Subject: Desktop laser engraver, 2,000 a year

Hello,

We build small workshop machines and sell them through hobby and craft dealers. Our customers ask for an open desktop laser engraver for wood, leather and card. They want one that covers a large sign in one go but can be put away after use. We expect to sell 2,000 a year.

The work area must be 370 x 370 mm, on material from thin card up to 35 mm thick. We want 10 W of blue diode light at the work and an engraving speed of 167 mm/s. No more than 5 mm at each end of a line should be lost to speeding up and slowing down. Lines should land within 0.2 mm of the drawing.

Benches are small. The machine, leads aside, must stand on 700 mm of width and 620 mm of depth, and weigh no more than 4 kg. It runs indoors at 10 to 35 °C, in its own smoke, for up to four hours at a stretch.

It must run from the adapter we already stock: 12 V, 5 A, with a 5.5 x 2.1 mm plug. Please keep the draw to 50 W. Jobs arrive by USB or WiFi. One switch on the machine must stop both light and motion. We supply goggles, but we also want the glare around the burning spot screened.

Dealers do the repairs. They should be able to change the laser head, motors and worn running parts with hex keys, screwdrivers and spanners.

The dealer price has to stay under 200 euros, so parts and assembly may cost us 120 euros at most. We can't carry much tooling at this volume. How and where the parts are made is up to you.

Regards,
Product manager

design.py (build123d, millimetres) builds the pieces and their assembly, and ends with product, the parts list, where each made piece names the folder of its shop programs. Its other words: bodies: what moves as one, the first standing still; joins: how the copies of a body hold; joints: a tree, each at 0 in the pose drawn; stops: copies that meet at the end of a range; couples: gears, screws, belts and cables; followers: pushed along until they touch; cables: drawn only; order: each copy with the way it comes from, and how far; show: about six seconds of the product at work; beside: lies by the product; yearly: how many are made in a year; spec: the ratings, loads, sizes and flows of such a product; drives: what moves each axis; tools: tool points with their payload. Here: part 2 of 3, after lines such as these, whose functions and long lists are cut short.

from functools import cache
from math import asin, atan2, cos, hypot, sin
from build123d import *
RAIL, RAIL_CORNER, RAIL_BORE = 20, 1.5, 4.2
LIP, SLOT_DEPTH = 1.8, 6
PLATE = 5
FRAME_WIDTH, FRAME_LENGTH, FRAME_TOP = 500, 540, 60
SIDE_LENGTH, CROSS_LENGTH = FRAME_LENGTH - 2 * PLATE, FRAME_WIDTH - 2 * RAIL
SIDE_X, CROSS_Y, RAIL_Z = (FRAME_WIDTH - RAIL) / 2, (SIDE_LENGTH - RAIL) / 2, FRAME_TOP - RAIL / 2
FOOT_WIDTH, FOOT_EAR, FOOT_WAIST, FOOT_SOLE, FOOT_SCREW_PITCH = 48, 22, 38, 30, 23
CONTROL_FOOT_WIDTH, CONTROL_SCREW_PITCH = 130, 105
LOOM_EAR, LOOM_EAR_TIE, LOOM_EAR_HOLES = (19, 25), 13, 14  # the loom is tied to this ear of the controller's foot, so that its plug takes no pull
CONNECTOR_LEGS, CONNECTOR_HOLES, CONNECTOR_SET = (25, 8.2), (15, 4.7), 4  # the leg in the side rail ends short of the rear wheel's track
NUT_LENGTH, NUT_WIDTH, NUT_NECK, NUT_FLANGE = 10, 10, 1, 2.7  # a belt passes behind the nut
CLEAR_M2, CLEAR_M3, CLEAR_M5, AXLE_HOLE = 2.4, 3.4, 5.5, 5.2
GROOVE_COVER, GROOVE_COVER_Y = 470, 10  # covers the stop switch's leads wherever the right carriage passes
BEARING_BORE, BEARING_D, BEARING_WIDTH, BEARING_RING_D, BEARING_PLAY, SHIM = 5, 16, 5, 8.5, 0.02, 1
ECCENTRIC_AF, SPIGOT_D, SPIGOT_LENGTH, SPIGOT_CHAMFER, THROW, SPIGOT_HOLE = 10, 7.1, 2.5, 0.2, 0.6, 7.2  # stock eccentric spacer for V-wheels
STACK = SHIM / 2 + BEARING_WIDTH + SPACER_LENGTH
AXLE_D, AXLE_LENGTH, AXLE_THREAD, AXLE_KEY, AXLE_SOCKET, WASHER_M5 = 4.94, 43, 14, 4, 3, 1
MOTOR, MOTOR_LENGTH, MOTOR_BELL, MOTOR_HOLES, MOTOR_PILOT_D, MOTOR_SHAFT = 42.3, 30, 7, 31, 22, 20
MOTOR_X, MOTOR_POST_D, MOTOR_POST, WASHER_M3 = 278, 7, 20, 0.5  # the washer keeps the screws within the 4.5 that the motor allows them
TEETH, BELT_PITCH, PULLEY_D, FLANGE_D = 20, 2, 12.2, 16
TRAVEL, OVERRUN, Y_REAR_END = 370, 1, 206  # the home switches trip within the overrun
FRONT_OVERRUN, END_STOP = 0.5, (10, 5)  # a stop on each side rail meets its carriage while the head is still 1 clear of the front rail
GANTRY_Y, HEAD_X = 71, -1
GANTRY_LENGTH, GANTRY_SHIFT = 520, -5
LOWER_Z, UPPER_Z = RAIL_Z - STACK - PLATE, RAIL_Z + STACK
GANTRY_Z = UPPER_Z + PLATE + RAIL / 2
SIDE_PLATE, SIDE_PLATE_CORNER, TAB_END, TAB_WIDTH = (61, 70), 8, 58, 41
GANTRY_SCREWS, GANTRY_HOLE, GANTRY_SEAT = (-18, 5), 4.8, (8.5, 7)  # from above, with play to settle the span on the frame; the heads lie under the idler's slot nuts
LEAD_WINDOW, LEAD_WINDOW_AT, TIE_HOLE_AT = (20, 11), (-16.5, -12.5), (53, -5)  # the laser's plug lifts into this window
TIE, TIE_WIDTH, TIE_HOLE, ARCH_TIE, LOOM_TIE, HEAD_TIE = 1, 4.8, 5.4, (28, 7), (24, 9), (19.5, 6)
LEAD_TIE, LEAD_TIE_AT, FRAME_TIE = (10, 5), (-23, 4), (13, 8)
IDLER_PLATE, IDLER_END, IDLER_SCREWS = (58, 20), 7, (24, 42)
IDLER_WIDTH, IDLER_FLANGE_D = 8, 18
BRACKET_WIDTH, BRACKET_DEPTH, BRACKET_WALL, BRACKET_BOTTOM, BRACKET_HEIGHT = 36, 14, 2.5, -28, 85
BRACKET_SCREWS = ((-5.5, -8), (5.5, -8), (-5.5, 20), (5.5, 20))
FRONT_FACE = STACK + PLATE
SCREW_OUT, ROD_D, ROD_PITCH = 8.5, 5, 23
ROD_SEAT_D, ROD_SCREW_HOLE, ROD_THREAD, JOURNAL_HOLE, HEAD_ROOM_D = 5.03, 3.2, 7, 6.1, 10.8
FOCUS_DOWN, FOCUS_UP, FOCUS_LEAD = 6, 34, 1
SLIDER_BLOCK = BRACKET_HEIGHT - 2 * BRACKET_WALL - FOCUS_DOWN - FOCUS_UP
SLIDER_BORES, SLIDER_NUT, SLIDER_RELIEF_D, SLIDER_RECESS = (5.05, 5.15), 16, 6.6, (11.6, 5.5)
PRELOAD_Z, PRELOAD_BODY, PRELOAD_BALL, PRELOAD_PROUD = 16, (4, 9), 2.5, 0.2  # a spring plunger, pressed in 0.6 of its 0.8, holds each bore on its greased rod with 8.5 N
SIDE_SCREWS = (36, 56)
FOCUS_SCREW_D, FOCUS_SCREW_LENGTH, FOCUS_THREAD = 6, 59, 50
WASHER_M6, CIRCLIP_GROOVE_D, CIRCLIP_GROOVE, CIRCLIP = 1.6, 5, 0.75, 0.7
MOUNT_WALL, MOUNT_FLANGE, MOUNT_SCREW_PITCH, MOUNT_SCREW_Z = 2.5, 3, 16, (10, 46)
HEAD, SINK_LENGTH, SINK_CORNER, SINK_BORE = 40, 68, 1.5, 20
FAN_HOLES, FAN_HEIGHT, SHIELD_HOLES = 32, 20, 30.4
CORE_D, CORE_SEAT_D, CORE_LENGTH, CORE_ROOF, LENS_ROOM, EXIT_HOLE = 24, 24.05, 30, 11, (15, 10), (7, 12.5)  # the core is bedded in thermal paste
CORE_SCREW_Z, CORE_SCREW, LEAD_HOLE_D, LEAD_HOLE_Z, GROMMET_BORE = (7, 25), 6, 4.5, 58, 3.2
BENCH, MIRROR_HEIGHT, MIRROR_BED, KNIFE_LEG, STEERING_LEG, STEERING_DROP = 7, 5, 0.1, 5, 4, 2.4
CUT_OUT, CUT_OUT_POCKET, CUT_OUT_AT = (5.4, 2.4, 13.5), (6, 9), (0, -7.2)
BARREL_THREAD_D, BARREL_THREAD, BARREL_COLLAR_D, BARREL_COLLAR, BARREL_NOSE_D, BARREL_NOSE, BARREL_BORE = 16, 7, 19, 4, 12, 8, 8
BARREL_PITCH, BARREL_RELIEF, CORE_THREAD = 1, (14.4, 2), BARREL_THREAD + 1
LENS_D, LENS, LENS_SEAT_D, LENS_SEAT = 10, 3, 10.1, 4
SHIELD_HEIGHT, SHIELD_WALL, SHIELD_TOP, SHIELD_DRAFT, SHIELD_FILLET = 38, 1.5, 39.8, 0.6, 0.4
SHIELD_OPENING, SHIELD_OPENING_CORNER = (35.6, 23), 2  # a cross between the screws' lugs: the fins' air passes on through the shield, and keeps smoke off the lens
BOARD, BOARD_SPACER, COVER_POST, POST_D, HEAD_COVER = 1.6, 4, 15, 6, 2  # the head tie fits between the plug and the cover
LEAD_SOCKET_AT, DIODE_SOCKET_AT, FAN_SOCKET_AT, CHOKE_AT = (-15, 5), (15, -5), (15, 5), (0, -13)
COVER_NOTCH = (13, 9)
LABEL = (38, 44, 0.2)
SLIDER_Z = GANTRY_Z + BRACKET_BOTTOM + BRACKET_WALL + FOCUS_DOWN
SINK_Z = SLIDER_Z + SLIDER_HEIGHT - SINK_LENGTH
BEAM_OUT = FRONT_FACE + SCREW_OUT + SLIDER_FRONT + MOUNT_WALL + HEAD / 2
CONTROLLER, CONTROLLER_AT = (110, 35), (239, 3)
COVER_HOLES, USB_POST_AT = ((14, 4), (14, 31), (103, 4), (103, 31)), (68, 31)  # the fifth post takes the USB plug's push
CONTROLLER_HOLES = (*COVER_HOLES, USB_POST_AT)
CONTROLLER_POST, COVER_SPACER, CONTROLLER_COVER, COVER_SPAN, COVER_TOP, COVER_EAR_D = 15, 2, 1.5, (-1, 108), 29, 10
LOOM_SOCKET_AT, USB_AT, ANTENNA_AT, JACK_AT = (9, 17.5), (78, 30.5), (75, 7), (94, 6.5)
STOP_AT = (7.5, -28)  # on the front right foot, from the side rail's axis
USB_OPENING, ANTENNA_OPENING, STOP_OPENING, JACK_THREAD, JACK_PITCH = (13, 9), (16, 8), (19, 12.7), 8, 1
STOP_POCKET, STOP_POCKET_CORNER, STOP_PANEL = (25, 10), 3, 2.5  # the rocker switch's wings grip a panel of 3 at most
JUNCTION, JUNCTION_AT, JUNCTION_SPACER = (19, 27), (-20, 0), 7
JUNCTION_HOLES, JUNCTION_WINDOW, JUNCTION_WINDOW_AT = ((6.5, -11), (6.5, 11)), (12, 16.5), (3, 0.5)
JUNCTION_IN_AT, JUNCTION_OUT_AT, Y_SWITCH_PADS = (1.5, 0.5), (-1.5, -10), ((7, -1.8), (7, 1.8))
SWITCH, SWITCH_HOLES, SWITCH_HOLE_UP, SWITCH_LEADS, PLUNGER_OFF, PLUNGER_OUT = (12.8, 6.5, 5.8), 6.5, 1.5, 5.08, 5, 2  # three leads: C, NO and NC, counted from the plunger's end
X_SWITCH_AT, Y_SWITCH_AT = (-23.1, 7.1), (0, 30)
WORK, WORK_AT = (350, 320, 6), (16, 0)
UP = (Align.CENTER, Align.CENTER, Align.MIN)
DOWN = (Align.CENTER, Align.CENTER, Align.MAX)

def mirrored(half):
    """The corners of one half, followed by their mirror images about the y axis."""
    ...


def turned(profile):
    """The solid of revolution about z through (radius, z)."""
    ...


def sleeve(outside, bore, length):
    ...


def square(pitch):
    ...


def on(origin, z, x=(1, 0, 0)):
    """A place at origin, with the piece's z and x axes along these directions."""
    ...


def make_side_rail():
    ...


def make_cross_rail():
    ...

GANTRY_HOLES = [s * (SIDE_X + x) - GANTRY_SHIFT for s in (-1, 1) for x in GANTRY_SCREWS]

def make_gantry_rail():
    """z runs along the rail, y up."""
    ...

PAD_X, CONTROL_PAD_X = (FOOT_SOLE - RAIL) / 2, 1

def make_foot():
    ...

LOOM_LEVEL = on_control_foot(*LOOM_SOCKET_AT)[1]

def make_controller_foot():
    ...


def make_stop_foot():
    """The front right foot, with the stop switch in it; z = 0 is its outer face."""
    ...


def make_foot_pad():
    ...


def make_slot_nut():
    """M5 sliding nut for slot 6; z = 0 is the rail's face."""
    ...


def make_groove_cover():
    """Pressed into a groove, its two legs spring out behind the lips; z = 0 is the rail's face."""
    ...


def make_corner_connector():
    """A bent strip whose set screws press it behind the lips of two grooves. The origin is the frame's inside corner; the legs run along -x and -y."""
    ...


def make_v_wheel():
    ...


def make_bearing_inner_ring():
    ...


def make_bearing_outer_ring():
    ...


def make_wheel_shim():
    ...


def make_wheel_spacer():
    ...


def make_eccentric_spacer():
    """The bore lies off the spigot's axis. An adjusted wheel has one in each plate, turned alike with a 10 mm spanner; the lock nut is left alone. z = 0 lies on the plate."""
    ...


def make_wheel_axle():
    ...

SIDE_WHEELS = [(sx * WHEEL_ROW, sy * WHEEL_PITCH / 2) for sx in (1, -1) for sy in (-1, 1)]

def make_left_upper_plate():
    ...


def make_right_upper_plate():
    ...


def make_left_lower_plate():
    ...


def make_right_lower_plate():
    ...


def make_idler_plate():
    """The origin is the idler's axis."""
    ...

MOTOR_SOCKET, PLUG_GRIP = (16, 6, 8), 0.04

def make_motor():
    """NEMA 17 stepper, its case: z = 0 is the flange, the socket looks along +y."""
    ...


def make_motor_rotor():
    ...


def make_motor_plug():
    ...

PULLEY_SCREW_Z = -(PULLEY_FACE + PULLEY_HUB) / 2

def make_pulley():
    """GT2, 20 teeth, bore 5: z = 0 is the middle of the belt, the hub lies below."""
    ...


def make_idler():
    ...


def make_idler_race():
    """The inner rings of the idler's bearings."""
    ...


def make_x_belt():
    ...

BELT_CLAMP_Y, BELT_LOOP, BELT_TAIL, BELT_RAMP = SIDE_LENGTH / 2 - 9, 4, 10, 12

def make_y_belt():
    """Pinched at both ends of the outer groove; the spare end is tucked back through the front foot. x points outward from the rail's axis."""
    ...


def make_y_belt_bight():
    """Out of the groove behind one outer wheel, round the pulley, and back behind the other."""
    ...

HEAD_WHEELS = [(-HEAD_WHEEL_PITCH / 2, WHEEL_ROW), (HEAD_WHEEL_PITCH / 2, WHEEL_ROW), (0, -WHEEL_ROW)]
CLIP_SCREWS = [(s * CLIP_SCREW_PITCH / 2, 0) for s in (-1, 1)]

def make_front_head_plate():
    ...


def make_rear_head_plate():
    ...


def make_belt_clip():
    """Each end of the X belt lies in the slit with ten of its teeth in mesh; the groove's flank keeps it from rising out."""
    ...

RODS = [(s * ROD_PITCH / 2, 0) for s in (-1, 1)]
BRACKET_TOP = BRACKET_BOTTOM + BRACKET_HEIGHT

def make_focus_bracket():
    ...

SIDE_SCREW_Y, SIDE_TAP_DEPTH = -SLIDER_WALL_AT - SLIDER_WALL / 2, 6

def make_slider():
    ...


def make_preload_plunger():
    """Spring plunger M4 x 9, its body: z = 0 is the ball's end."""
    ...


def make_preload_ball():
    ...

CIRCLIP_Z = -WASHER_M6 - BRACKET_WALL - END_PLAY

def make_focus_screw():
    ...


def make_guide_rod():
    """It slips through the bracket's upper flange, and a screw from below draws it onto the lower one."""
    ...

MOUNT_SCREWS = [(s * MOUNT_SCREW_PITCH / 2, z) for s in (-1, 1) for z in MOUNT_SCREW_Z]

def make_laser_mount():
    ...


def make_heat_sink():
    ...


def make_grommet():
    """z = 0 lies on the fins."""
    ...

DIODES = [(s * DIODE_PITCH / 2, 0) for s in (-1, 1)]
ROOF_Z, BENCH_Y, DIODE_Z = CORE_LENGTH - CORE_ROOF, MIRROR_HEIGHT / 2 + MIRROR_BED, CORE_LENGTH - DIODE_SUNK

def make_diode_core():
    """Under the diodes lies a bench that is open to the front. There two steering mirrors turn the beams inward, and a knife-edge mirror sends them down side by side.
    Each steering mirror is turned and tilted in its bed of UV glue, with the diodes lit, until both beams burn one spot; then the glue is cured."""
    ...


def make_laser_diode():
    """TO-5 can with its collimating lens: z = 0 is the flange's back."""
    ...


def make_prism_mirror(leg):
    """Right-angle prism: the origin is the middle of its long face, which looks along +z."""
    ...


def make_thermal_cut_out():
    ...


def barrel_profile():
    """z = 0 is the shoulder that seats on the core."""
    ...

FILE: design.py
def make_lens_barrel():
    with BuildPart() as barrel:
        add(turned(barrel_profile()))
    return barrel.part


def make_focus_lens():
    with BuildPart() as lens:
        with BuildSketch(Plane.XZ):
            with BuildLine():
                Polyline((0, LENS), (0, 0), (LENS_D / 2, 0), (LENS_D / 2, LENS - 0.5))
                TangentArc((0, LENS), (LENS_D / 2, LENS - 0.5), tangent=(1, 0))
            make_face()
        revolve(axis=Axis.Z)
    return lens.part


def shield_body(inset):
    """The shield's drafted outside, or with inset the room in it."""
    with BuildPart() as body:
        with BuildSketch(Plane.XY.offset(-inset)):
            RectangleRounded(SHIELD_TOP - 2 * inset, SHIELD_TOP - 2 * inset, 2.2 - inset)
        extrude(amount=inset - SHIELD_HEIGHT, taper=-SHIELD_DRAFT)
        if inset:
            fillet(body.faces().sort_by(Axis.Z)[-1].edges(), SHIELD_FILLET)
    return body.part


def make_shield():
    with BuildPart() as shield:
        add(shield_body(0))
        add(shield_body(SHIELD_WALL), mode=Mode.SUBTRACT)
        with BuildSketch() as opening:
            for angle in (0, 90):
                Rectangle(*SHIELD_OPENING, rotation=angle)
            fillet(opening.vertices(), SHIELD_OPENING_CORNER)
        extrude(amount=-SHIELD_WALL, mode=Mode.SUBTRACT)
        with Locations(square(SHIELD_HOLES)):
            Hole(CLEAR_M3 / 2, SHIELD_WALL)
    return shield.part


def make_fan():
    """40 x 40 x 20 fan, its frame."""
    with BuildPart() as fan:
        with BuildSketch():
            RectangleRounded(HEAD, HEAD, 2)
            Circle(38 / 2, mode=Mode.SUBTRACT)
        extrude(amount=FAN_HEIGHT)
        Cylinder(22 / 2, 2, align=UP)
        Cylinder(8 / 2, 14, align=UP)
        with PolarLocations(15, 4, 45):
            Box(10, 2, 2, align=UP)
        with Locations(square(FAN_HOLES)):
            Hole(CLEAR_M3 / 2)
        with PolarLocations(HEAD / 2, 4):
            with Locations([(0, y, z) for y in (-11, 11) for z in (6.5, 13.5)]):
                Box(4, 4.5, 5.5, mode=Mode.SUBTRACT)
    return fan.part


def make_fan_impeller():
    with BuildPart() as impeller:
        with Locations((0, 0, 3)):
            Cylinder(22 / 2, 16, align=UP)
        with PolarLocations(14, 5):
            with Locations((0, 0, 11)):
                Box(7.4, 1, 14, rotation=(35, 0, 0))
        Cylinder(8.06 / 2, 14, align=UP, mode=Mode.SUBTRACT)
    return impeller.part


def make_driver_board():
    with BuildPart() as board:
        with BuildSketch():
            RectangleRounded(HEAD, HEAD, 2)
        extrude(amount=BOARD)
        with Locations(square(FAN_HOLES)):
            Hole(3.2 / 2)
    return board.part


def make_choke():
    with BuildPart() as choke:
        Box(12, 6, 1, align=UP)
        with Locations((0, 0, 6.5)):
            Torus(4, 2.3, rotation=(90, 0, 0))
    return choke.part


def make_head_cover():
    with BuildPart() as cover:
        with BuildSketch():
            RectangleRounded(HEAD, HEAD, 3)
            with Locations(square(FAN_HOLES)):
                Circle(CLEAR_M3 / 2, mode=Mode.SUBTRACT)
            with Locations((-HEAD / 2, LEAD_SOCKET_AT[1])):
                RectangleRounded(2 * COVER_NOTCH[1], COVER_NOTCH[0], 2, mode=Mode.SUBTRACT)
        extrude(amount=HEAD_COVER)
    return cover.part


def make_warning_label():
    with BuildPart() as label:
        with BuildSketch():
            RectangleRounded(*LABEL[:2], 2)
        extrude(amount=LABEL[2])
    return label.part


# ======================================================================== electrics
def make_controller_board():
    """The origin is the lower corner at the loom's end; the parts look toward the foot."""
    with BuildPart() as board:
        with BuildSketch():
            RectangleRounded(*CONTROLLER, 1.5, align=(Align.MIN, Align.MIN))
        extrude(amount=BOARD)
        with Locations(CONTROLLER_HOLES):
            Hole(3.2 / 2)
    return board.part


def make_controller_cover():
    with BuildPart() as cover:
        with BuildSketch():
            with Locations((COVER_SPAN[0], COVER_SPAN[0])):
                RectangleRounded(COVER_SPAN[1] - COVER_SPAN[0], COVER_TOP - COVER_SPAN[0], 1, align=(Align.MIN, Align.MIN))
            with Locations([hole for hole in COVER_HOLES if hole[1] > COVER_TOP]):
                with Locations((0, -COVER_EAR_D / 2)):
                    SlotCenterToCenter(COVER_EAR_D, COVER_EAR_D, rotation=90)
            with Locations(COVER_HOLES):
                Circle(CLEAR_M3 / 2, mode=Mode.SUBTRACT)
        extrude(amount=CONTROLLER_COVER)
    return cover.part


def make_junction_board():
    with BuildPart() as board:
        with BuildSketch():
            RectangleRounded(*JUNCTION, 1)
        extrude(amount=BOARD)
        with Locations(JUNCTION_HOLES):
            Hole(2.2 / 2)
    return board.part


PLUG_TOP = 9.5


def make_socket(poles, pitch=2.5):
    """Upright JST XH (2.5) or PH (2.0) header, with the slot that keys its plug."""
    length = (poles - 1) * pitch + 2 * pitch - 0.1
    with BuildPart() as socket:
        Box(length, 2.3 * pitch, 7, align=UP)
        with Locations((0, 0, 2)):
            Box(length - 1.6, 2.3 * pitch - 1.6, 5, align=UP, mode=Mode.SUBTRACT)
            Box(1.5, 2.3 * pitch, 5, align=(Align.CENTER, Align.MAX, Align.MIN), mode=Mode.SUBTRACT)
    return socket.part


def make_plug(poles, pitch=2.5):
    length = (poles - 1) * pitch + 2 * pitch - 0.1
    with BuildPart() as plug:
        with Locations((0, 0, 2)):
            Box(length - 1.6 + PLUG_GRIP, 2.3 * pitch - 1.6, PLUG_TOP - 2, align=UP)
            Box(1.3, 1.15 * pitch, PLUG_TOP - 2, align=(Align.CENTER, Align.MAX, Align.MIN))
    return plug.part


def make_loom_socket():
    """JST PHD header, 2 x 10, side entry along -x; the origin lies between its rows of pins."""
    with BuildPart() as socket:
        with Locations((1.6, 0, 0)):
            Box(9.6, 22, 5, align=(Align.MAX, Align.CENTER, Align.MIN))
        with Locations((-2, 0, 0.6)):
            Box(6, 20.6, 3.8, align=(Align.MAX, Align.CENTER, Align.MIN), mode=Mode.SUBTRACT)
    return socket.part


def make_loom_plug():
    with BuildPart() as plug:
        with Locations((-2, 0, 0.6)):
            Box(9, 20.6 + PLUG_GRIP, 3.8, align=(Align.MAX, Align.CENTER, Align.MIN))
        with Locations((-9.5, 0, 0)):
            Box(3, 22, 5, align=(Align.MAX, Align.CENTER, Align.MIN))
    return plug.part


def make_cable_tie(room, corner):
    """Drawn shut round this room, which reaches from the origin along -x."""
    with BuildPart() as tie:
        with BuildSketch():
            with Locations((-room[0] / 2, 0)):
                RectangleRounded(room[0] + 2 * TIE, room[1] + 2 * TIE, corner + TIE)
                RectangleRounded(*room, corner, mode=Mode.SUBTRACT)
        extrude(amount=TIE_WIDTH / 2, both=True)
        with Locations((-0.7 * room[0], -room[1] / 2 - TIE / 2)):
            Box(4, 3.5, TIE_WIDTH + 1, align=(Align.CENTER, Align.MAX, Align.CENTER))
    return tie.part


def make_home_switch():
    """Subminiature micro switch lying on its side: the origin is the middle of its base, the plunger looks along +y."""
    with BuildPart() as switch:
        Box(*SWITCH, align=(Align.CENTER, Align.MIN, Align.MIN))
        with Locations([(s * SWITCH_HOLES / 2, SWITCH_HOLE_UP) for s in (-1, 1)]):
            Hole(2.1 / 2)
        with Locations((PLUNGER_OFF, SWITCH[1], SWITCH[2] / 2)):
            Box(1.3, 2 * PLUNGER_OUT, 3, align=(Align.CENTER, Align.MAX, Align.CENTER), mode=Mode.SUBTRACT)
    return switch.part


def make_switch_plunger():
    with BuildPart() as plunger:
        with Locations((PLUNGER_OFF, SWITCH[1] + PLUNGER_OUT, SWITCH[2] / 2)):
            Box(1.2, 2 * PLUNGER_OUT, 2.9, align=(Align.CENTER, Align.MAX, Align.CENTER))
    return plunger.part


def make_stop_switch():
    with BuildPart() as switch:
        Box(*STOP_OPENING, 11, align=DOWN)
        Box(21, 15, 2, align=UP)
        with BuildSketch(Plane.XZ):
            Polygon((-8.3, 2), (8.3, 2), (8.3, 5.1), (-8.3, 3.1), align=None)
        extrude(amount=5, both=True)
        with BuildSketch(Plane.XZ):
            Polygon(*mirrored([(STOP_OPENING[0] / 2, -10), (STOP_OPENING[0] / 2 + 0.5, -STOP_PANEL - 0.05)]), align=None)  # the barbs of its spring wings
        extrude(amount=2, both=True)
        with GridLocations(7, 0, 2, 1):
            Box(0.8, 4.8, 17.1, align=DOWN)
    return switch.part


def make_power_jack():
    with BuildPart() as jack:
        add(turned([(0, -13), (3.25, -13), (3.25, -8), (4, -8), (4, 0), (5, 0), (5, 2), (2.85, 2), (2.85, -7), (1, -7), (1, 1), (0, 1)]))
    return jack.part


def make_work_sheet():
    with BuildPart() as sheet:
        Box(*WORK, align=UP)
    return sheet.part


# ======================================================================== standard parts
def with_key(part, across, top, depth):
    with BuildPart() as screw:
        add(part)
        with BuildSketch(Plane.XY.offset(top)):
            RegularPolygon(across / 2, 6, major_radius=False)
        extrude(amount=-depth, mode=Mode.SUBTRACT)
    return screw.part


def shank(d, length):
    return [(0, -length), (0.38 * d, -length), (d / 2, 0.12 * d - length)]


def domed(d, length, head_d, head, rim, flat_d):
    with BuildPart() as screw:
        with BuildSketch(Plane.XZ):
            with BuildLine():
                Polyline((flat_d / 2, head), (0, head), *shank(d, length), (d / 2, 0), (head_d / 2, 0), (head_d / 2, rim))
                RadiusArc((head_d / 2, rim), (flat_d / 2, head), -0.55 * head_d)
            make_face()
        revolve(axis=Axis.Z)
    return screw.part


def make_button_screw(d, length):
    """ISO 7380."""
    return with_key(domed(d, length, 1.9 * d, 0.55 * d, 0.08 * d, 0.76 * d), {3: 2, 4: 2.5, 5: 3}[d], 0.55 * d, 0.35 * d)


def make_pan_screw(d, length):
    """ISO 7045."""
    head_d, head = {2: (4, 1.6), 3: (5.6, 2.4)}[d]
    with BuildPart() as screw:
        add(domed(d, length, head_d, head, 0.45 * head, 0.58 * head_d))
        with Locations((0, 0, head)):
            with PolarLocations(0, 2, angular_range=180):
                Box(d, 0.22 * d, 0.55 * head, align=DOWN, mode=Mode.SUBTRACT)
    return screw.part


def make_countersunk_screw(d, length):
    """ISO 10642."""
    return with_key(turned([*shank(d, length), (d / 2, -0.62 * d), (1.12 * d, 0), (0, 0)]), {3: 2, 5: 3}[d], 0, 0.37 * d)


def make_cap_screw(d, length):
    """ISO 4762."""
    return with_key(turned([*shank(d, length), (d / 2, 0), (2.75, 0), (2.75, d - 0.3), (2.5, d), (0, d)]), 2.5, d, 0.55 * d)


def make_set_screw(d, length):
    """ISO 4026."""
    return with_key(turned([*shank(d, length), (d / 2, 0), (0, 0)]), d / 2, 0, 1.5)


def make_nut():
    """ISO 4032, M5."""
    with BuildPart() as nut:
        with BuildSketch():
            RegularPolygon(8 / 2, 6, major_radius=False)
        extrude(amount=4.7)
        Hole(5 / 2)
    return nut.part


def make_lock_nut():
    """ISO 7040, M5."""
    with BuildPart() as nut:
        add(make_nut())
        with Locations((0, 0, 4.7)):
            Cone(7.5 / 2, 6.4 / 2, 1.5, align=UP)
        Hole(5 / 2)
    return nut.part


def make_circlip():
    """DIN 6799, 5."""
    with BuildPart() as clip:
        with BuildSketch():
            Circle(11 / 2)
            Circle(CIRCLIP_GROOVE_D / 2, mode=Mode.SUBTRACT)
            Polygon((0, 0), (2.06, -1.42), (3.2, -6), (-3.2, -6), (-2.06, -1.42), align=None, mode=Mode.SUBTRACT)
        extrude(amount=CIRCLIP)
    return clip.part


# ======================================================================== places
X, Y, Z = Vector(1, 0, 0), Vector(0, 1, 0), Vector(0, 0, 1)
FLIP = Rot(0, 180, 0)
SIDES = (-1, 1)
CORNERS = [(sx, sy) for sy in SIDES for sx in SIDES]

# A foot's x points inward along the cross rail, its y up.
FEET = [on((sx * SIDE_X, sy * (SIDE_LENGTH / 2 + (PLATE if sx != sy else 0)), RAIL_Z), Y * sx, X * -sx) for sx, sy in CORNERS]
END_SCREWS = [on((sx * SIDE_X, sy * FRAME_LENGTH / 2, RAIL_Z), Y * sy) for sx, sy in CORNERS]
CROSS_SCREWS = [on((sx * (SIDE_X - pitch), sy * FRAME_LENGTH / 2, RAIL_Z), Y * sy)
                for sx, sy, pitch in [*[(*corner, FOOT_SCREW_PITCH) for corner in CORNERS], (1, 1, CONTROL_SCREW_PITCH)]]
CONNECTORS = [on((sx * CROSS_LENGTH / 2, sy * (CROSS_Y - RAIL / 2), RAIL_Z), Z * (sx * sy), X * sx) for sx, sy in CORNERS]
CONNECTOR_SCREWS = [on((-CONNECTOR_HOLES[0], SLOT_DEPTH - CONNECTOR_SET, 0), -Y), on((SLOT_DEPTH - CONNECTOR_SET, -CONNECTOR_HOLES[1], 0), -X, Y)]
BELT_CLAMPS = [on((sx * FRAME_WIDTH / 2, sy * BELT_CLAMP_Y, RAIL_Z), X * sx, Y) for sx, sy in CORNERS]
Y_FRONT_END = Y_REAR_END - TRAVEL - FRONT_OVERRUN
END_STOPS = [on((s * SIDE_X, Y_FRONT_END - (SIDE_PLATE[1] + END_STOP[0]) / 2, RAIL_Z + RAIL / 2), Z, Y) for s in SIDES]
FRAME_TIE_AT = Vector(FRAME_WIDTH / 2 + LOOM_EAR_TIE, (FRAME_LENGTH - FRAME_TIE[1]) / 2, RAIL_Z + LOOM_LEVEL)

# Side carriages, left and right: on the side rail's axis, x outward.
CARRIAGES = [on((s * SIDE_X, GANTRY_Y, RAIL_Z), Z, X * s) for s in SIDES]
RIGHT = CARRIAGES[1]
GANTRY = Pos(0, GANTRY_Y, GANTRY_Z)
TROLLEY = Pos(HEAD_X, GANTRY_Y, GANTRY_Z)
UPRIGHT = TROLLEY * Rot(90, 0, 0)  # z toward the front
LASER = Pos(HEAD_X, GANTRY_Y - BEAM_OUT, SINK_Z)
FOCUS_AXIS = TROLLEY * Pos(0, -FRONT_FACE - SCREW_OUT)
SLIDER = FOCUS_AXIS * Pos(0, 0, SLIDER_Z - GANTRY_Z)
PRELOADS = [SLIDER * on((x, -ROD_D / 2 - PRELOAD_PROUD, PRELOAD_Z), -Y) for x, _ in RODS]
MOUNT = LASER * Pos(0, HEAD / 2, SLIDER_Z - SINK_Z)

# Wheels 1-4 left, 5-8 right, 9-11 on the head; z points to the bolt's head, x to the spigot's side.
WHEELS = [*[carriage * Pos(x, y) * Rot(0, 0, 90 if y > 0 else -90) for carriage in CARRIAGES for x, y in SIDE_WHEELS], *[UPRIGHT * Pos(x, z) for x, z in HEAD_WHEELS]]
ADJUSTED = (3, 4, 7, 8, 11)
FIXED = [n for n in range(1, 12) if n not in ADJUSTED]
BEARINGS = [wheel * Pos(0, 0, z) for wheel in WHEELS for z in (SHIM / 2, -SHIM / 2 - BEARING_WIDTH)]

# Motors: left Y, right Y, X. Their sockets look to the rear.
MOTORS = [Pos(-MOTOR_X, GANTRY_Y, LOWER_Z), Pos(MOTOR_X, GANTRY_Y, LOWER_Z), Pos(MOTOR_X, GANTRY_Y, UPPER_Z + PLATE + MOTOR_POST) * FLIP]
PULLEYS = [Pos(-MOTOR_X, GANTRY_Y, RAIL_Z), Pos(MOTOR_X, GANTRY_Y, RAIL_Z), GANTRY * Pos(MOTOR_X, 0) * Rot(0, 0, 180)]
IDLER = GANTRY * Pos(-MOTOR_X, 0)
IDLER_NUTS = [IDLER * Pos(x, 0, RAIL / 2) for x in IDLER_SCREWS]

CONTROL = on((CONTROLLER_AT[0], SIDE_LENGTH / 2 - CONTROLLER_POST - BOARD, CONTROLLER_AT[1]), Y, -X)
PANEL = CONTROL * Pos(0, 0, BOARD + CONTROLLER_POST + PLATE)
STOP = on((SIDE_X - STOP_AT[0], -FRAME_LENGTH / 2, RAIL_Z + STOP_AT[1]), -Y)
JUNCTION_BOARD = RIGHT * Pos(*JUNCTION_AT, JUNCTION_SPACER - STACK)
SWITCHES = [RIGHT * Pos(*X_SWITCH_AT, JUNCTION_SPACER + BOARD - STACK) * Rot(0, 0, 90), RIGHT * Pos(*Y_SWITCH_AT, -STACK - PLATE) * FLIP]
DRIVER_Z = SINK_LENGTH + FAN_HEIGHT + BOARD_SPACER
DRIVER = LASER * Pos(0, 0, DRIVER_Z + BOARD)
LASER_SOCKETS = [JUNCTION_BOARD * Pos(*JUNCTION_OUT_AT, BOARD), DRIVER * Pos(*LEAD_SOCKET_AT) * Rot(0, 0, -90)]
JUNCTION_SOCKET = JUNCTION_BOARD * Pos(*JUNCTION_IN_AT) * FLIP * Rot(0, 0, 90)
DIODE_SOCKET, FAN_SOCKET = (DRIVER * Pos(*at) * Rot(0, 0, 90) for at in (DIODE_SOCKET_AT, FAN_SOCKET_AT))
LOOM_SOCKET = CONTROL * Pos(*LOOM_SOCKET_AT, BOARD)

if __name__ == "__main__":
    side_rail, cross_rail, foot, foot_pad, slot_nut, connector = make_side_rail(), make_cross_rail(), make_foot(), make_foot_pad(), make_slot_nut(), make_corner_connector()
    v_wheel, inner_ring, outer_ring, shim = make_v_wheel(), make_bearing_inner_ring(), make_bearing_outer_ring(), make_wheel_shim()
    spacer, eccentric, axle, axle_nut, washer = make_wheel_spacer(), make_eccentric_spacer(), make_wheel_axle(), make_lock_nut(), sleeve(10, 5.3, WASHER_M5)
    motor, rotor, motor_plug, pulley, y_belt, bight = make_motor(), make_motor_rotor(), make_motor_plug(), make_pulley(), make_y_belt(), make_y_belt_bight()
    guide_rod, diode, home_switch, plunger = make_guide_rod(), make_laser_diode(), make_home_switch(), make_switch_plunger()
    preload_plunger, preload_ball, steering_mirror = make_preload_plunger(), make_preload_ball(), make_prism_mirror(STEERING_LEG)
    end_stop, lead_tie = sleeve(END_STOP[0], 5.2, END_STOP[1]), make_cable_tie(LEAD_TIE, 0.1)
    motor_post, cover_post, board_spacer = sleeve(MOTOR_POST_D, 3.2, MOTOR_POST), sleeve(POST_D, 3.2, COVER_POST), sleeve(POST_D, 3.2, BOARD_SPACER)
    controller_post, cover_spacer, junction_spacer = sleeve(POST_D, 3.2, CONTROLLER_POST), sleeve(POST_D, 3.2, COVER_SPACER), sleeve(4, 2, JUNCTION_SPACER)
    laser_socket, laser_plug = make_socket(3), make_plug(3)
    end_screw, slot_screw, head_wheel_screw = make_button_screw(5, 16), make_button_screw(5, 10), make_button_screw(5, 45)
    gantry_screw, flush_screw = make_button_screw(4, 18), make_countersunk_screw(3, 8)
    connector_screw, belt_screw, pulley_screw, core_screw = make_set_screw(4, CONNECTOR_SET), make_set_screw(5, 5), make_set_screw(3, 5), make_set_screw(3, CORE_SCREW)
    short_screw, tie_screw, post_screw, stack_screw = make_pan_screw(3, 8), make_pan_screw(3, 20), make_pan_screw(3, 30), make_cap_screw(3, 50)
    shield_screw, controller_screw = make_pan_screw(3, 6), make_button_screw(3, 25)
    switch_screw, junction_screw, standoff_screw, post_washer = make_pan_screw(2, 10), make_pan_screw(2, 4), make_pan_screw(2, 8), sleeve(7, 3.2, WASHER_M3)

    assembly = Compound(children=[
        *[on((s * SIDE_X, 0, RAIL_Z), Y) * side_rail for s in SIDES],  # Side rail
        *[on((0, s * CROSS_Y, RAIL_Z), X, Y) * cross_rail for s in SIDES],  # Cross rail
        *[place * connector for place in CONNECTORS],  # Corner connector
        *[place * seat * connector_screw for place in CONNECTORS for seat in CONNECTOR_SCREWS],  # Connector set screw
        *[place * foot for place in (FEET[0], FEET[2])],  # Foot
        FEET[1] * make_stop_foot(),  # Stop foot-1
        on((SIDE_X, GROOVE_COVER_Y, RAIL_Z - RAIL / 2), -Z, Y) * make_groove_cover(),  # Groove cover-1
        FEET[3] * make_controller_foot(),  # Controller foot-1
        *[Pos(sx * (SIDE_X - x), sy * (FRAME_LENGTH - PLATE) / 2) * foot_pad for (sx, sy), x in zip(CORNERS, (PAD_X, PAD_X, PAD_X, CONTROL_PAD_X))],  # Foot pad
        *[place * end_screw for place in END_SCREWS],  # Rail end screw
        *[place * slot_screw for place in CROSS_SCREWS],  # Slot screw
        *[place * Pos(0, 0, PLATE) * slot_screw for place in IDLER_NUTS],  # Slot screw
        *[place * Pos(0, 0, END_STOP[1]) * slot_screw for place in END_STOPS],  # Slot screw
        *[place * Pos(0, 0, -PLATE) * slot_nut for place in CROSS_SCREWS],  # Slot nut
        *[place * slot_nut for place in BELT_CLAMPS + END_STOPS + IDLER_NUTS],  # Slot nut
        *[place * end_stop for place in END_STOPS],  # End stop
        *[place * belt_screw for place in BELT_CLAMPS],  # Belt set screw
        Pos(-SIDE_X, 0, RAIL_Z) * FLIP * y_belt,  # Y belt-1
        Pos(SIDE_X, 0, RAIL_Z) * y_belt,  # Y belt-2
        CONTROL * make_controller_board(),  # Controller board-1
        CONTROL * Pos(0, 0, -COVER_SPACER - CONTROLLER_COVER) * make_controller_cover(),  # Controller cover-1
        *[CONTROL * Pos(*hole, BOARD) * controller_post for hole in CONTROLLER_HOLES],  # Controller post
        *[CONTROL * Pos(*hole, -COVER_SPACER) * cover_spacer for hole in COVER_HOLES],  # Cover spacer
        *[CONTROL * Pos(*hole, -COVER_SPACER - CONTROLLER_COVER) * FLIP * controller_screw for hole in COVER_HOLES],  # Controller screw
        CONTROL * Pos(*USB_POST_AT) * FLIP * make_button_screw(3, 20),  # Board screw-1
        STOP * make_stop_switch(),  # Stop switch-1
        PANEL * Pos(*JACK_AT) * make_power_jack(),  # Power jack-1
        LOOM_SOCKET * make_loom_socket(),  # Loom socket-1
        LOOM_SOCKET * make_loom_plug(),  # Loom plug-1
        on(FRAME_TIE_AT + Z * FRAME_TIE[0] / 2, X, Z) * make_cable_tie(FRAME_TIE, 0.5),  # Frame tie-1
        GANTRY * on((GANTRY_SHIFT, 0, 0), X, Y) * make_gantry_rail(),  # Gantry rail-1
        CARRIAGES[0] * Pos(0, 0, STACK) * make_left_upper_plate(),  # Left upper plate-1
        CARRIAGES[1] * Pos(0, 0, STACK) * make_right_upper_plate(),  # Right upper plate-1
        CARRIAGES[0] * Pos(0, 0, -STACK - PLATE) * make_left_lower_plate(),  # Left lower plate-1
        CARRIAGES[1] * Pos(0, 0, -STACK - PLATE) * make_right_lower_plate(),  # Right lower plate-1
        *[GANTRY * Pos(GANTRY_SHIFT + x, 0, RAIL / 2 - GANTRY_SEAT[1]) * gantry_screw for x in GANTRY_HOLES],  # Gantry screw
        *[place * v_wheel for place in WHEELS],  # V-wheel
        *[place * outer_ring for place in BEARINGS],  # Bearing outer ring
        *[place * inner_ring for place in BEARINGS],  # Bearing inner ring
        *[place * Pos(0, 0, -SHIM / 2) * shim for place in WHEELS],  # Wheel shim
        *[WHEELS[n - 1] * Pos(0, 0, STACK) * FLIP * spacer for n in FIXED],  # Wheel spacer
        *[WHEELS[n - 1] * Pos(0, 0, -STACK) * spacer for n in FIXED],  # Wheel spacer
        IDLER * Pos(0, 0, RAIL / 2) * FLIP * spacer,  # Wheel spacer-13
        *[WHEELS[n - 1] * on((THROW, 0, STACK), -Z) * eccentric for n in ADJUSTED],  # Eccentric spacer
        *[WHEELS[n - 1] * on((THROW, 0, -STACK), Z) * eccentric for n in ADJUSTED],  # Eccentric spacer
        *[place * Pos(0, 0, STACK + PLATE) * washer for place in WHEELS[:8]],  # Axle washer
        *[WHEELS[n - 1] * Pos(0, 0, -STACK - PLATE) * FLIP * washer for n in ADJUSTED],  # Axle washer
        *[place * Pos(0, 0, STACK + PLATE + WASHER_M5) * axle for place in WHEELS[:8]],  # Wheel axle
        *[place * Pos(0, 0, STACK + PLATE) * head_wheel_screw for place in WHEELS[8:]],  # Head wheel screw
        *[place * Pos(0, 0, -STACK - PLATE - (WASHER_M5 if n in ADJUSTED else 0)) * FLIP * axle_nut for n, place in enumerate(WHEELS, 1)],  # Axle lock nut
        *[place * bight for place in CARRIAGES],  # Y belt bight
        *[place * motor for place in MOTORS],  # Stepper motor
        *[place * rotor for place in MOTORS],  # Motor rotor
        *[place * Pos(x, y, 2 - MOTOR_LENGTH) * FLIP * tie_screw for place in MOTORS for x, y in square(MOTOR_HOLES)],  # Motor tie screw
        *[place * on((0, MOTOR / 2 + 1, 4 - MOTOR_LENGTH), Y) * motor_plug for place in MOTORS],  # Motor plug
        *[place * pulley for place in PULLEYS],  # Pulley
        *[place * on(way * top + Z * PULLEY_SCREW_Z, way, Z) * pulley_screw for place in PULLEYS for way, top in ((X, 7), (Y, 7.5))],  # Pulley set screw with thread lock
        *[place * Pos(x, y, PLATE) * short_screw for place in MOTORS[:2] for x, y in square(MOTOR_HOLES)],  # Plate screw with thread lock
        *[MOTORS[2] * Pos(x, y) * motor_post for x, y in square(MOTOR_HOLES)],  # Motor post
        *[MOTORS[2] * Pos(x, y, MOTOR_POST + PLATE) * post_washer for x, y in square(MOTOR_HOLES)],  # Post washer
        *[MOTORS[2] * Pos(x, y, MOTOR_POST + PLATE + WASHER_M3) * post_screw for x, y in square(MOTOR_HOLES)],  # Motor post screw with thread lock
        GANTRY * Pos(MOTOR_X - (MOTOR_HOLES - MOTOR_POST_D) / 2, -MOTOR_HOLES / 2, 6) * make_cable_tie(ARCH_TIE, 3.4),  # Arch tie-1
        RIGHT * on((TIE_HOLE_AT[0] + (LOOM_TIE[1] + TIE) / 2, TIE_HOLE_AT[1], STACK + PLATE), -Y, Z) * make_cable_tie(LOOM_TIE, 0.5),  # Loom tie-1
        *[on((s * (SIDE_X + LEAD_TIE_AT[0]), GANTRY_Y + LEAD_TIE_AT[1], LOWER_Z + PLATE / 2), Y * -s, X * s) * lead_tie for s in SIDES],  # Lead tie
        IDLER * Pos(0, 0, RAIL / 2) * make_idler_plate(),  # Idler plate-1
        IDLER * make_idler(),  # Idler-1
        IDLER * make_idler_race(),  # Idler race-1
        IDLER * Pos(0, 0, RAIL / 2 + PLATE) * washer,  # Idler washer-1
        IDLER * Pos(0, 0, RAIL / 2 + PLATE + WASHER_M5) * make_button_screw(5, 25),  # Idler screw-1
        IDLER * Pos(0, 0, -IDLER_WIDTH / 2) * FLIP * make_nut(),  # Idler nut with thread lock-1
        GANTRY * make_x_belt(),  # X belt-1
        JUNCTION_BOARD * make_junction_board(),  # Junction board-1
        *[JUNCTION_BOARD * Pos(*hole, -JUNCTION_SPACER) * junction_spacer for hole in JUNCTION_HOLES],  # Junction standoff
        *[JUNCTION_BOARD * Pos(*hole, -JUNCTION_SPACER - PLATE) * FLIP * standoff_screw for hole in JUNCTION_HOLES],  # Standoff screw
        *[JUNCTION_BOARD * Pos(*hole, BOARD) * junction_screw for hole in JUNCTION_HOLES],  # Junction screw
        JUNCTION_SOCKET * make_socket(5),  # Junction socket-1
        JUNCTION_SOCKET * make_plug(5),  # Junction plug-1
        *[place * home_switch for place in SWITCHES],  # Home switch
        *[place * plunger for place in SWITCHES],  # Switch plunger
        *[SWITCHES[1] * Pos(s * SWITCH_HOLES / 2, SWITCH_HOLE_UP, SWITCH[2]) * switch_screw for s in SIDES],  # Switch screw
        *[place * laser_socket for place in LASER_SOCKETS],  # Laser socket
        *[place * laser_plug for place in LASER_SOCKETS],  # Laser plug
        UPRIGHT * Pos(0, 0, STACK) * make_front_head_plate(),  # Front head plate-1
        UPRIGHT * Pos(0, 0, -STACK - PLATE) * make_rear_head_plate(),  # Rear head plate-1
        TROLLEY * on((0, 0, 0), X, Y) * make_belt_clip(),  # Belt clip-1
        *[UPRIGHT * Pos(*at, -STACK - PLATE) * FLIP * short_screw for at in CLIP_SCREWS],  # Plate screw with thread lock
        TROLLEY * Pos(0, -FRONT_FACE) * make_focus_bracket(),  # Focus bracket-1
        *[UPRIGHT * Pos(*at, FRONT_FACE + BRACKET_WALL) * flush_screw for at in BRACKET_SCREWS],  # Flush screw
        *[FOCUS_AXIS * Pos(*at, BRACKET_BOTTOM + BRACKET_WALL) * guide_rod for at in RODS],  # Guide rod
        FOCUS_AXIS * Pos(0, 0, BRACKET_TOP) * sleeve(12, 6.4, WASHER_M6),  # Knob washer-1
        FOCUS_AXIS * Pos(0, 0, BRACKET_TOP + WASHER_M6) * make_focus_screw(),  # Focus screw-1
        FOCUS_AXIS * Pos(0, 0, BRACKET_TOP + WASHER_M6 + CIRCLIP_Z - CIRCLIP) * Rot(0, 0, 180) * make_circlip(),  # Circlip-1
        SLIDER * make_slider(),  # Slider-1
        *[place * preload_plunger for place in PRELOADS],  # Spring plunger
        *[place * preload_ball for place in PRELOADS],  # Plunger ball
        MOUNT * make_laser_mount(),  # Laser mount-1
        *[MOUNT * on((x, MOUNT_WALL, z), Y) * flush_screw for x, z in MOUNT_SCREWS],  # Flush screw
        *[SLIDER * on((s * HEAD / 2, SIDE_SCREW_Y, z), X * s, Y) * short_screw for s in SIDES for z in SIDE_SCREWS],  # Plate screw with thread lock
        *[FOCUS_AXIS * Pos(*at, BRACKET_BOTTOM) * FLIP * short_screw for at in RODS],  # Plate screw with thread lock
        LASER * make_heat_sink(),  # Heat sink-1
        LASER * on((HEAD / 2, 0, LEAD_HOLE_Z), X, Y) * make_grommet(),  # Grommet-1
        LASER * make_diode_core(),  # Diode core-1
        *[LASER * on((0, CORE_D / 2 + CORE_SCREW, z), Y) * core_screw for z in CORE_SCREW_Z],  # Core set screw
        *[LASER * Pos(*at, DIODE_Z) * diode for at in DIODES],  # Laser diode
        LASER * Pos(0, 0, ROOF_Z) * make_prism_mirror(KNIFE_LEG),  # Knife-edge mirror-1

        *[LASER * Pos(*at, ROOF_Z - STEERING_DROP) * Rot(0, -45 * s, 0) * steering_mirror for s, at in zip(SIDES, DIODES)],  # Steering mirror
        LASER * Pos(*CUT_OUT_AT, CORE_LENGTH - CUT_OUT_POCKET[1]) * make_thermal_cut_out(),  # Thermal cut-out-1
        LASER * make_lens_barrel(),  # Lens barrel-1
        LASER * Pos(0, 0, BARREL_THREAD - LENS_SEAT) * make_focus_lens(),  # Focus lens-1
        LASER * make_shield(),  # Shield-1
        *[LASER * Pos(*at, -SHIELD_WALL) * FLIP * shield_screw for at in square(SHIELD_HOLES)],  # Shield screw
        LASER * on((0, -HEAD / 2, LABEL[1] / 2), -Y) * make_warning_label(),  # Warning label-1
        LASER * Pos(0, 0, SINK_LENGTH) * make_fan(),  # Fan-1
        LASER * Pos(0, 0, SINK_LENGTH) * make_fan_impeller(),  # Fan impeller-1
        *[LASER * Pos(*at, SINK_LENGTH + FAN_HEIGHT) * board_spacer for at in square(FAN_HOLES)],  # Board spacer
        LASER * Pos(0, 0, DRIVER_Z) * make_driver_board(),  # Driver board-1
        DRIVER * Pos(*CHOKE_AT) * make_choke(),  # Choke-1
        DIODE_SOCKET * make_socket(2),  # Diode socket-1
        DIODE_SOCKET * make_plug(2),  # Diode plug-1
        FAN_SOCKET * make_socket(2, 2),  # Fan socket-1
        FAN_SOCKET * make_plug(2, 2),  # Fan plug-1
        *[DRIVER * Pos(*at) * cover_post for at in square(FAN_HOLES)],  # Cover post
        DRIVER * Pos(0, 0, COVER_POST) * make_head_cover(),  # Head cover-1
        DRIVER * Pos(-FAN_HOLES / 2, (POST_D + FAN_HOLES) / 2, COVER_POST - TIE_WIDTH / 2 - 0.1) * Rot(0, 0, 90) * Rot(180, 0, 0) * make_cable_tie(HEAD_TIE, 2.9),  # Head tie-1
        *[DRIVER * Pos(*at, COVER_POST + HEAD_COVER) * stack_screw for at in square(FAN_HOLES)],  # Stack screw
        Pos(*WORK_AT) * make_work_sheet(),  # Work sheet-1
    ])


# ======================================================================== product
def named(piece, *numbers):
    return [f"{piece}-{n}" for n in numbers]


def run(piece, first, last):
    return named(piece, *range(first, last + 1))


def ones(*pieces):
    return [f"{piece}-1" for piece in pieces]


def point(place, x=0, y=0, z=0):
    return [round(v, 3) for v in (place * Pos(x, y, z)).position]


def way(place, x=0, y=0, z=1):
    return [round(b - a, 3) for a, b in zip(point(place), point(place, x, y, z))]


def made(piece, material, finish, **more):
    return {piece: {"folder": piece.lower().replace(" ", "_").replace("-", "_"), "material": material, "finish": finish, **more}}


def bought(piece, name, finish=None, **more):
    return {piece: {"bought": name, **({"finish": finish} if finish else {}), **more}}


def thread(d, start, end, male=False, pitch=None):
    return {"male": male, "d": d, "pitch": pitch or {2: 0.4, 3: 0.5, 4: 0.7, 5: 0.8, 6: 1}[d], "from": list(start), "to": list(end)}


def put(copies, source=None, travel=None, **more):
    return {"put": [copies] if isinstance(copies, str) else copies, **({"from": list(source), "travel": travel} if source is not None else {}), **more}


EXTRUSION, SHEET = "aluminium 6063-T6", "aluminium 5052-H32"
RAIL_BLACK, PLATE_BLACK, WHITE = "#38383a anodised", "#1c1c20 anodised", "white plastic"
STEPPER = "NEMA 17 stepper motor 42 x 30, 1.8 deg, 1 A, 0.25 N m"
Y_BELT = "GT2 toothed belt, 6 mm wide, glass cord, open length 625"
PRELOAD_UNIT = "spring plunger M4 x 9 with thread lock, acetal ball 2.5, 4 to 10 N over 0.8"
IDLER_UNIT, FAN_UNIT, SWITCH_UNIT = "GT2 idler pulley, 20 teeth, bore 5, on two ball bearings", "fan 40 x 40 x 20, 12 V 2 W", "long-stroke subminiature limit switch, trips at 0.5 of 2, 30 V 0.1 A"

PIECES = {
    **made("Side rail", EXTRUSION, RAIL_BLACK), **made("Cross rail", EXTRUSION, RAIL_BLACK), **made("Gantry rail", EXTRUSION, RAIL_BLACK),
    **made("Foot", SHEET, RAIL_BLACK), **made("Stop foot", SHEET, RAIL_BLACK), **made("Controller foot", SHEET, RAIL_BLACK), **made("Foot pad", "rubber NR", "black rubber"),
    **made("Left upper plate", SHEET, PLATE_BLACK), **made("Right upper plate", SHEET, PLATE_BLACK), **made("Left lower plate", SHEET, PLATE_BLACK),
    **made("Right lower plate", SHEET, PLATE_BLACK), **made("Idler plate", SHEET, RAIL_BLACK), **made("Front head plate", SHEET, PLATE_BLACK), **made("Rear head plate", SHEET, PLATE_BLACK),
    **made("V-wheel", "acetal (POM)", "#3c3c40 plastic"), **made("Wheel spacer", "aluminium 6061-T6", "aluminium"),
    **made("Corner connector", "steel DC01", "blackened steel"),
    **made("Wheel axle", "cold-heading steel C10C", "nickel", threads=[thread(5, (0, 0, -AXLE_LENGTH), (0, 0, AXLE_THREAD - AXLE_LENGTH), True)]),
    **made("Belt clip", EXTRUSION, "aluminium"), **made("Focus bracket", EXTRUSION, PLATE_BLACK), **made("Laser mount", EXTRUSION, RAIL_BLACK),
    **made("Slider", EXTRUSION, RAIL_BLACK, threads=[thread(6, (0, 0, SLIDER_BLOCK - SLIDER_RECESS[1]), (0, 0, SLIDER_BLOCK - SLIDER_NUT))]),
    **made("Focus screw", "stainless steel 303", "stainless steel", threads=[thread(6, (0, 0, -FOCUS_SCREW_LENGTH), (0, 0, FOCUS_THREAD - FOCUS_SCREW_LENGTH), True)]),
    **made("Heat sink", EXTRUSION, "#2c2c30 anodised"),
    **made("Diode core", "brass C360", "brass", threads=[thread(16, (0, 0, 0), (0, 0, CORE_THREAD), pitch=BARREL_PITCH)]),
    **made("Lens barrel", "aluminium 6061-T6", PLATE_BLACK, threads=[thread(16, (0, 0, BARREL_THREAD), (0, 0, BARREL_RELIEF[1]), True, BARREL_PITCH)]),
    **made("Shield", "acrylic", "#d2456e plastic"), **made("Head cover", "acrylic", "clear"), **made("Controller cover", "ABS", "#26262a plastic"), **made("Warning label", "PET", WHITE),
    **made("Controller board", "FR4", "green"), **made("Junction board", "FR4", "green"), **made("Driver board", "FR4", "blue"),
    **bought("Eccentric spacer", "eccentric spacer for V-wheels, 6 long, 10 across flats, spigot 7.1, bore 5", "stainless steel", material="stainless steel 303"),
    **bought("End stop", "aluminium spacer 10 x 5.2 x 5", PLATE_BLACK, material="aluminium 6061-T6"),
    **bought("Groove cover", "cover strip for 20 x 20 V-slot, slot 6, cut to 470", "black plastic", material="ABS"),
    **bought("Slot nut", "sliding T-slot nut M5 for slot 6", "zinc steel", material="mild steel S235", threads=[thread(5, (0, 0, NUT_NECK - LIP), (0, 0, -LIP - NUT_FLANGE))]),
    **bought("Bearing outer ring", "BEARING 625"), **bought("Bearing inner ring", "BEARING 625"), **bought("Wheel shim", "shim ring 5 x 8 x 1", "steel", material="mild steel S235"),
    **bought("Stepper motor", STEPPER, "#303034 paint", material="mild steel S235", grams=150, threads=[thread(3, (x, y, 0), (x, y, -MOTOR_LENGTH / 2)) for x, y in square(MOTOR_HOLES)]),
    **bought("Motor rotor", STEPPER, "steel", material="steel C45", grams=45),
    **bought("Pulley", "GT2 pulley, 20 teeth, bore 5", "aluminium", material="aluminium 6061-T6",
             threads=[thread(3, (x * FLANGE_D / 2, y * FLANGE_D / 2, PULLEY_SCREW_Z), (x * 2.5, y * 2.5, PULLEY_SCREW_Z)) for x, y in ((1, 0), (0, 1))]),
    **bought("Idler", IDLER_UNIT, "aluminium", material="aluminium 6061-T6", grams=4), **bought("Idler race", IDLER_UNIT, "steel", material="bearing steel 100Cr6", grams=1),
    **bought("X belt", "GT2 toothed belt, 6 mm wide, glass cord, open length 1150", "black rubber", material="rubber CR"),
    **bought("Y belt", Y_BELT, "#4a4a4e rubber", material="rubber CR"), **bought("Y belt bight", Y_BELT, "#4a4a4e rubber", material="rubber CR"),
    **bought("Guide rod", "hardened and ground shaft 5 h6 x 82.5, one end tapped M3", "steel", material="hardened shaft steel", threads=[thread(3, (0, 0, 0), (0, 0, ROD_THREAD))]),
    **bought("Spring plunger", PRELOAD_UNIT, "stainless steel", material="stainless steel 303", threads=[thread(4, (0, 0, 0), (0, 0, PRELOAD_BODY[1]), True)]),
    **bought("Plunger ball", PRELOAD_UNIT, WHITE, material="acetal (POM)"),
    **bought("Laser diode", "laser diode 450 nm 5.5 W in isolated TO-5 can with lens, 4.3 V 3 A", "nickel", material="copper", grams=2),
    **bought("Knife-edge mirror", "knife-edge right-angle prism 5 x 5 x 5, legs coated for 450 nm", "clear", material="glass"),
    **bought("Steering mirror", "right-angle prism mirror 4 x 4 x 5, long face coated for 450 nm", "clear", material="glass"),
    **bought("Thermal cut-out", "bimetal thermal cut-out 13.5 x 5.4 x 2.4, opens at 65 C, 12 V 4 A", WHITE, material="PBT-GF30", grams=0.5),
    **bought("Focus lens", "plano-convex glass lens 10 mm, f 50, both faces coated for 450 nm", "clear", material="glass"),
    **bought("Fan", FAN_UNIT, "#2c2c30 plastic", material="PBT-GF30", grams=17), **bought("Fan impeller", FAN_UNIT, "#2c2c30 plastic", material="PBT-GF30", grams=9),
    **bought("Grommet", "rubber grommet sleeve 4.5 x 3.2 x 10", "black rubber", material="rubber EPDM"), **bought("Choke", "toroid inductor 15 uH 5 A", "copper", material="copper", grams=3),
    **bought("Home switch", SWITCH_UNIT, "black plastic", material="PBT-GF30", grams=0.5), **bought("Switch plunger", SWITCH_UNIT, WHITE, material="acetal (POM)", grams=0.05),
    **bought("Junction standoff", "round brass standoff M2 x 7, tapped through", "brass", material="brass C360", threads=[thread(2, (0, 0, 0), (0, 0, JUNCTION_SPACER))]),
    **bought("Stop switch", "SWITCH rocker", "black plastic"), **bought("Power jack", "JACK 5.5x2.1"),
    **{piece: {"bought": name, "finish": WHITE, "material": "PA6"} for piece, name in {
        "Motor post": "nylon spacer 7 x 3.2 x 20", "Cover post": "nylon spacer 6 x 3.2 x 15", "Board spacer": "nylon spacer 6 x 3.2 x 4", "Controller post": "nylon spacer 6 x 3.2 x 15",
        "Cover spacer": "nylon spacer 6 x 3.2 x 2", "Motor plug": "JST PH plug, 6 pole, 2 A",
        "Loom socket": "JST PHD header, 2 x 10 pole, 3 A", "Loom plug": "JST PHD plug, 2 x 10 pole, 3 A", "Junction socket": "JST XH header, 5 pole, 3 A", "Junction plug": "JST XH plug, 5 pole, 3 A",
        "Laser socket": "JST XH header, 3 pole, 3 A", "Laser plug": "JST XH plug, 3 pole, 3 A", "Diode socket": "JST XH header, 2 pole, 3 A", "Diode plug": "JST XH plug, 2 pole, 3 A",
        "Fan socket": "JST PH header, 2 pole, 2 A", "Fan plug": "JST PH plug, 2 pole, 2 A"}.items()},
    **{piece: {"bought": name, "finish": "stainless steel"} for piece, name in {
        "Rail end screw": "ISO7380 M5x16", "Slot screw": "ISO7380 M5x10", "Head wheel screw": "ISO7380 M5x45", "Idler screw": "ISO7380 M5x25", "Controller screw": "ISO7380 M3x25",
        "Board screw": "ISO7380 M3x20", "Post washer": "ISO7089 M3",
        "Gantry screw": "ISO7380 M4x18", "Flush screw": "ISO10642 M3x8", "Plate screw with thread lock": "ISO7045 M3x8", "Shield screw": "ISO7045 M3x6",
        "Motor tie screw": "ISO7045 M3x20", "Motor post screw with thread lock": "ISO7045 M3x30", "Stack screw": "ISO4762 M3x50", "Switch screw": "ISO7045 M2x10", "Junction screw": "ISO7045 M2x4", "Standoff screw": "ISO7045 M2x8",
        "Connector set screw": "ISO4026 M4x4", "Pulley set screw with thread lock": "ISO4026 M3x5", "Core set screw": "ISO4026 M3x6",
        "Axle lock nut": "ISO7040 M5", "Idler nut with thread lock": "ISO4032 M5", "Idler washer": "ISO7089 M5", "Circlip": "DIN6799 5"}.items()},
    **{piece: {"bought": "releasable cable tie 4.8 x 150", "finish": "black plastic", "material": "PA6", "flexible": True} for piece in ("Arch tie", "Loom tie", "Head tie", "Frame tie", "Lead tie")},
    **bought("Belt set screw", "ISO4026 M5x5", "blackened steel"), **bought("Axle washer", "ISO7089 M5", "blackened steel"), **bought("Knob washer", "NYLON M6", WHITE),
    **bought("Work sheet", "plywood sheet 350 x 320 x 6", "beech", material="plywood", prop=True),
}


def spacers(n):
    """A wheel's spacer on the side of the bolt's head, and the one on the side of its nut."""
    piece, wheels = ("Eccentric spacer", ADJUSTED) if n in ADJUSTED else ("Wheel spacer", FIXED)
    return named(piece, wheels.index(n) + 1, wheels.index(n) + 1 + len(wheels))


def bolt(n):
    return f"Wheel axle-{n}" if n <= 8 else f"Head wheel screw-{n - 8}"


def wheel_stack(*numbers):
    """What stands still on these wheels' bolts."""
    return [copy for n in numbers for copy in (*named("Bearing inner ring", 2 * n - 1, 2 * n), f"Wheel shim-{n}", *spacers(n), bolt(n), f"Axle lock nut-{n}")]


DRIVES = ("left Y", "right Y", "X")
BODIES = {
    "frame": ones("Side rail"),
    "gantry": [*ones("Gantry rail", "Left upper plate", "Right upper plate", "Left lower plate", "Right lower plate", "Idler plate", "Idler race", "Idler screw", "X belt", "Junction board",
                     "Junction socket", "Junction plug", "Laser socket", "Laser plug", "Arch tie", "Loom tie"), *run("Lead tie", 1, 2), *run("Axle washer", 1, 12),
               *wheel_stack(*range(1, 9)), *run("Gantry screw", 1, 4), *run("Slot nut", 12, 13), *run("Slot screw", 6, 7), "Wheel spacer-13", "Idler washer-1", "Idler nut with thread lock-1", *run("Y belt bight", 1, 2),
               *run("Stepper motor", 1, 3), *run("Motor tie screw", 1, 12), *run("Motor plug", 1, 3), *run("Plate screw with thread lock", 1, 8), *run("Motor post", 1, 4), *run("Motor post screw with thread lock", 1, 4),
               *run("Junction standoff", 1, 2), *run("Junction screw", 1, 2), *run("Standoff screw", 1, 2), *run("Post washer", 1, 4), *run("Home switch", 1, 2), *run("Switch screw", 1, 2)],
    "head carriage": [*ones("Front head plate", "Rear head plate", "Belt clip", "Focus bracket", "Knob washer"), *wheel_stack(9, 10, 11), "Axle washer-13",
                      *named("Plate screw with thread lock", 9, 10, 15, 16), *run("Flush screw", 1, 4), *run("Guide rod", 1, 2)],
    "focus knob": ones("Focus screw", "Circlip"),
    "laser head": [*ones("Slider", "Laser mount", "Heat sink", "Grommet", "Diode core", "Knife-edge mirror", "Thermal cut-out", "Lens barrel", "Focus lens", "Shield", "Warning label", "Fan", "Driver board", "Choke",
                         "Diode socket", "Diode plug", "Fan socket", "Fan plug", "Head cover", "Head tie"), "Laser socket-2", "Laser plug-2",
                   *run("Spring plunger", 1, 2), *run("Plunger ball", 1, 2), *run("Steering mirror", 1, 2),
                   *run("Flush screw", 5, 8), *run("Plate screw with thread lock", 11, 14), *run("Core set screw", 1, 2), *run("Laser diode", 1, 2), *run("Shield screw", 1, 4),
                   *run("Board spacer", 1, 4), *run("Cover post", 1, 4), *run("Stack screw", 1, 4)],
    "impeller": ones("Fan impeller"),
    "idler": ones("Idler"),
    "X plunger": ["Switch plunger-1"],
    "Y plunger": ["Switch plunger-2"],
    **{f"{drive} rotor": [f"Motor rotor-{n}", f"Pulley-{n}", *named("Pulley set screw with thread lock", 2 * n - 1, 2 * n)] for n, drive in enumerate(DRIVES, 1)},
    **{f"wheel {n}": [f"V-wheel-{n}", *named("Bearing outer ring", 2 * n - 1, 2 * n)] for n in range(1, 12)},
}

# About a millimetre past these ranges' home ends, the head carriage meets the right upper plate and the gantry the head of a controller screw.
X_RANGE = [s * (TRAVEL / 2 + OVERRUN) - HEAD_X for s in SIDES]
Y_RANGE = [Y_FRONT_END - GANTRY_Y, Y_REAR_END + OVERRUN - GANTRY_Y]


def hinge(name, parent, child, place, **more):
    return {"name": name, "type": "hinge", "on": parent, "moves": child, "at": point(place), "axis": way(place), **more}


def slide(name, parent, child, at, axis, span, **more):
    return {"name": name, "type": "slide", "on": parent, "moves": child, "at": at, "axis": list(axis), "range": span, **more}


JOINTS = [
    slide("Y", "frame", "gantry", [0, GANTRY_Y, RAIL_Z], Y, Y_RANGE),
    slide("X", "gantry", "head carriage", point(TROLLEY), X, X_RANGE),
    slide("focus", "head carriage", "laser head", point(SLIDER), Z, [-FOCUS_DOWN, FOCUS_UP], holds_by=["Plunger ball-1", "Guide rod-1"]),
    hinge("focus knob", "head carriage", "focus knob", FOCUS_AXIS * Pos(0, 0, BRACKET_TOP)),
    hinge("fan", "laser head", "impeller", LASER * Pos(0, 0, SINK_LENGTH + FAN_HEIGHT / 2)),  # turned by the fan's own motor
    hinge("idler", "gantry", "idler", IDLER),
    *[hinge(f"{drive} rotor", "gantry", f"{drive} rotor", place) for drive, place in zip(DRIVES, PULLEYS)],
    *[hinge(f"wheel {n}", "gantry" if n <= 8 else "head carriage", f"wheel {n}", place) for n, place in enumerate(WHEELS, 1)],
    *[slide(f"{axis} home", "gantry", f"{axis} plunger", point(place, PLUNGER_OFF, SWITCH[1], SWITCH[2] / 2), way(place, 0, -1, 0), [0, PLUNGER_OUT]) for axis, place in zip("XY", SWITCHES)],
]
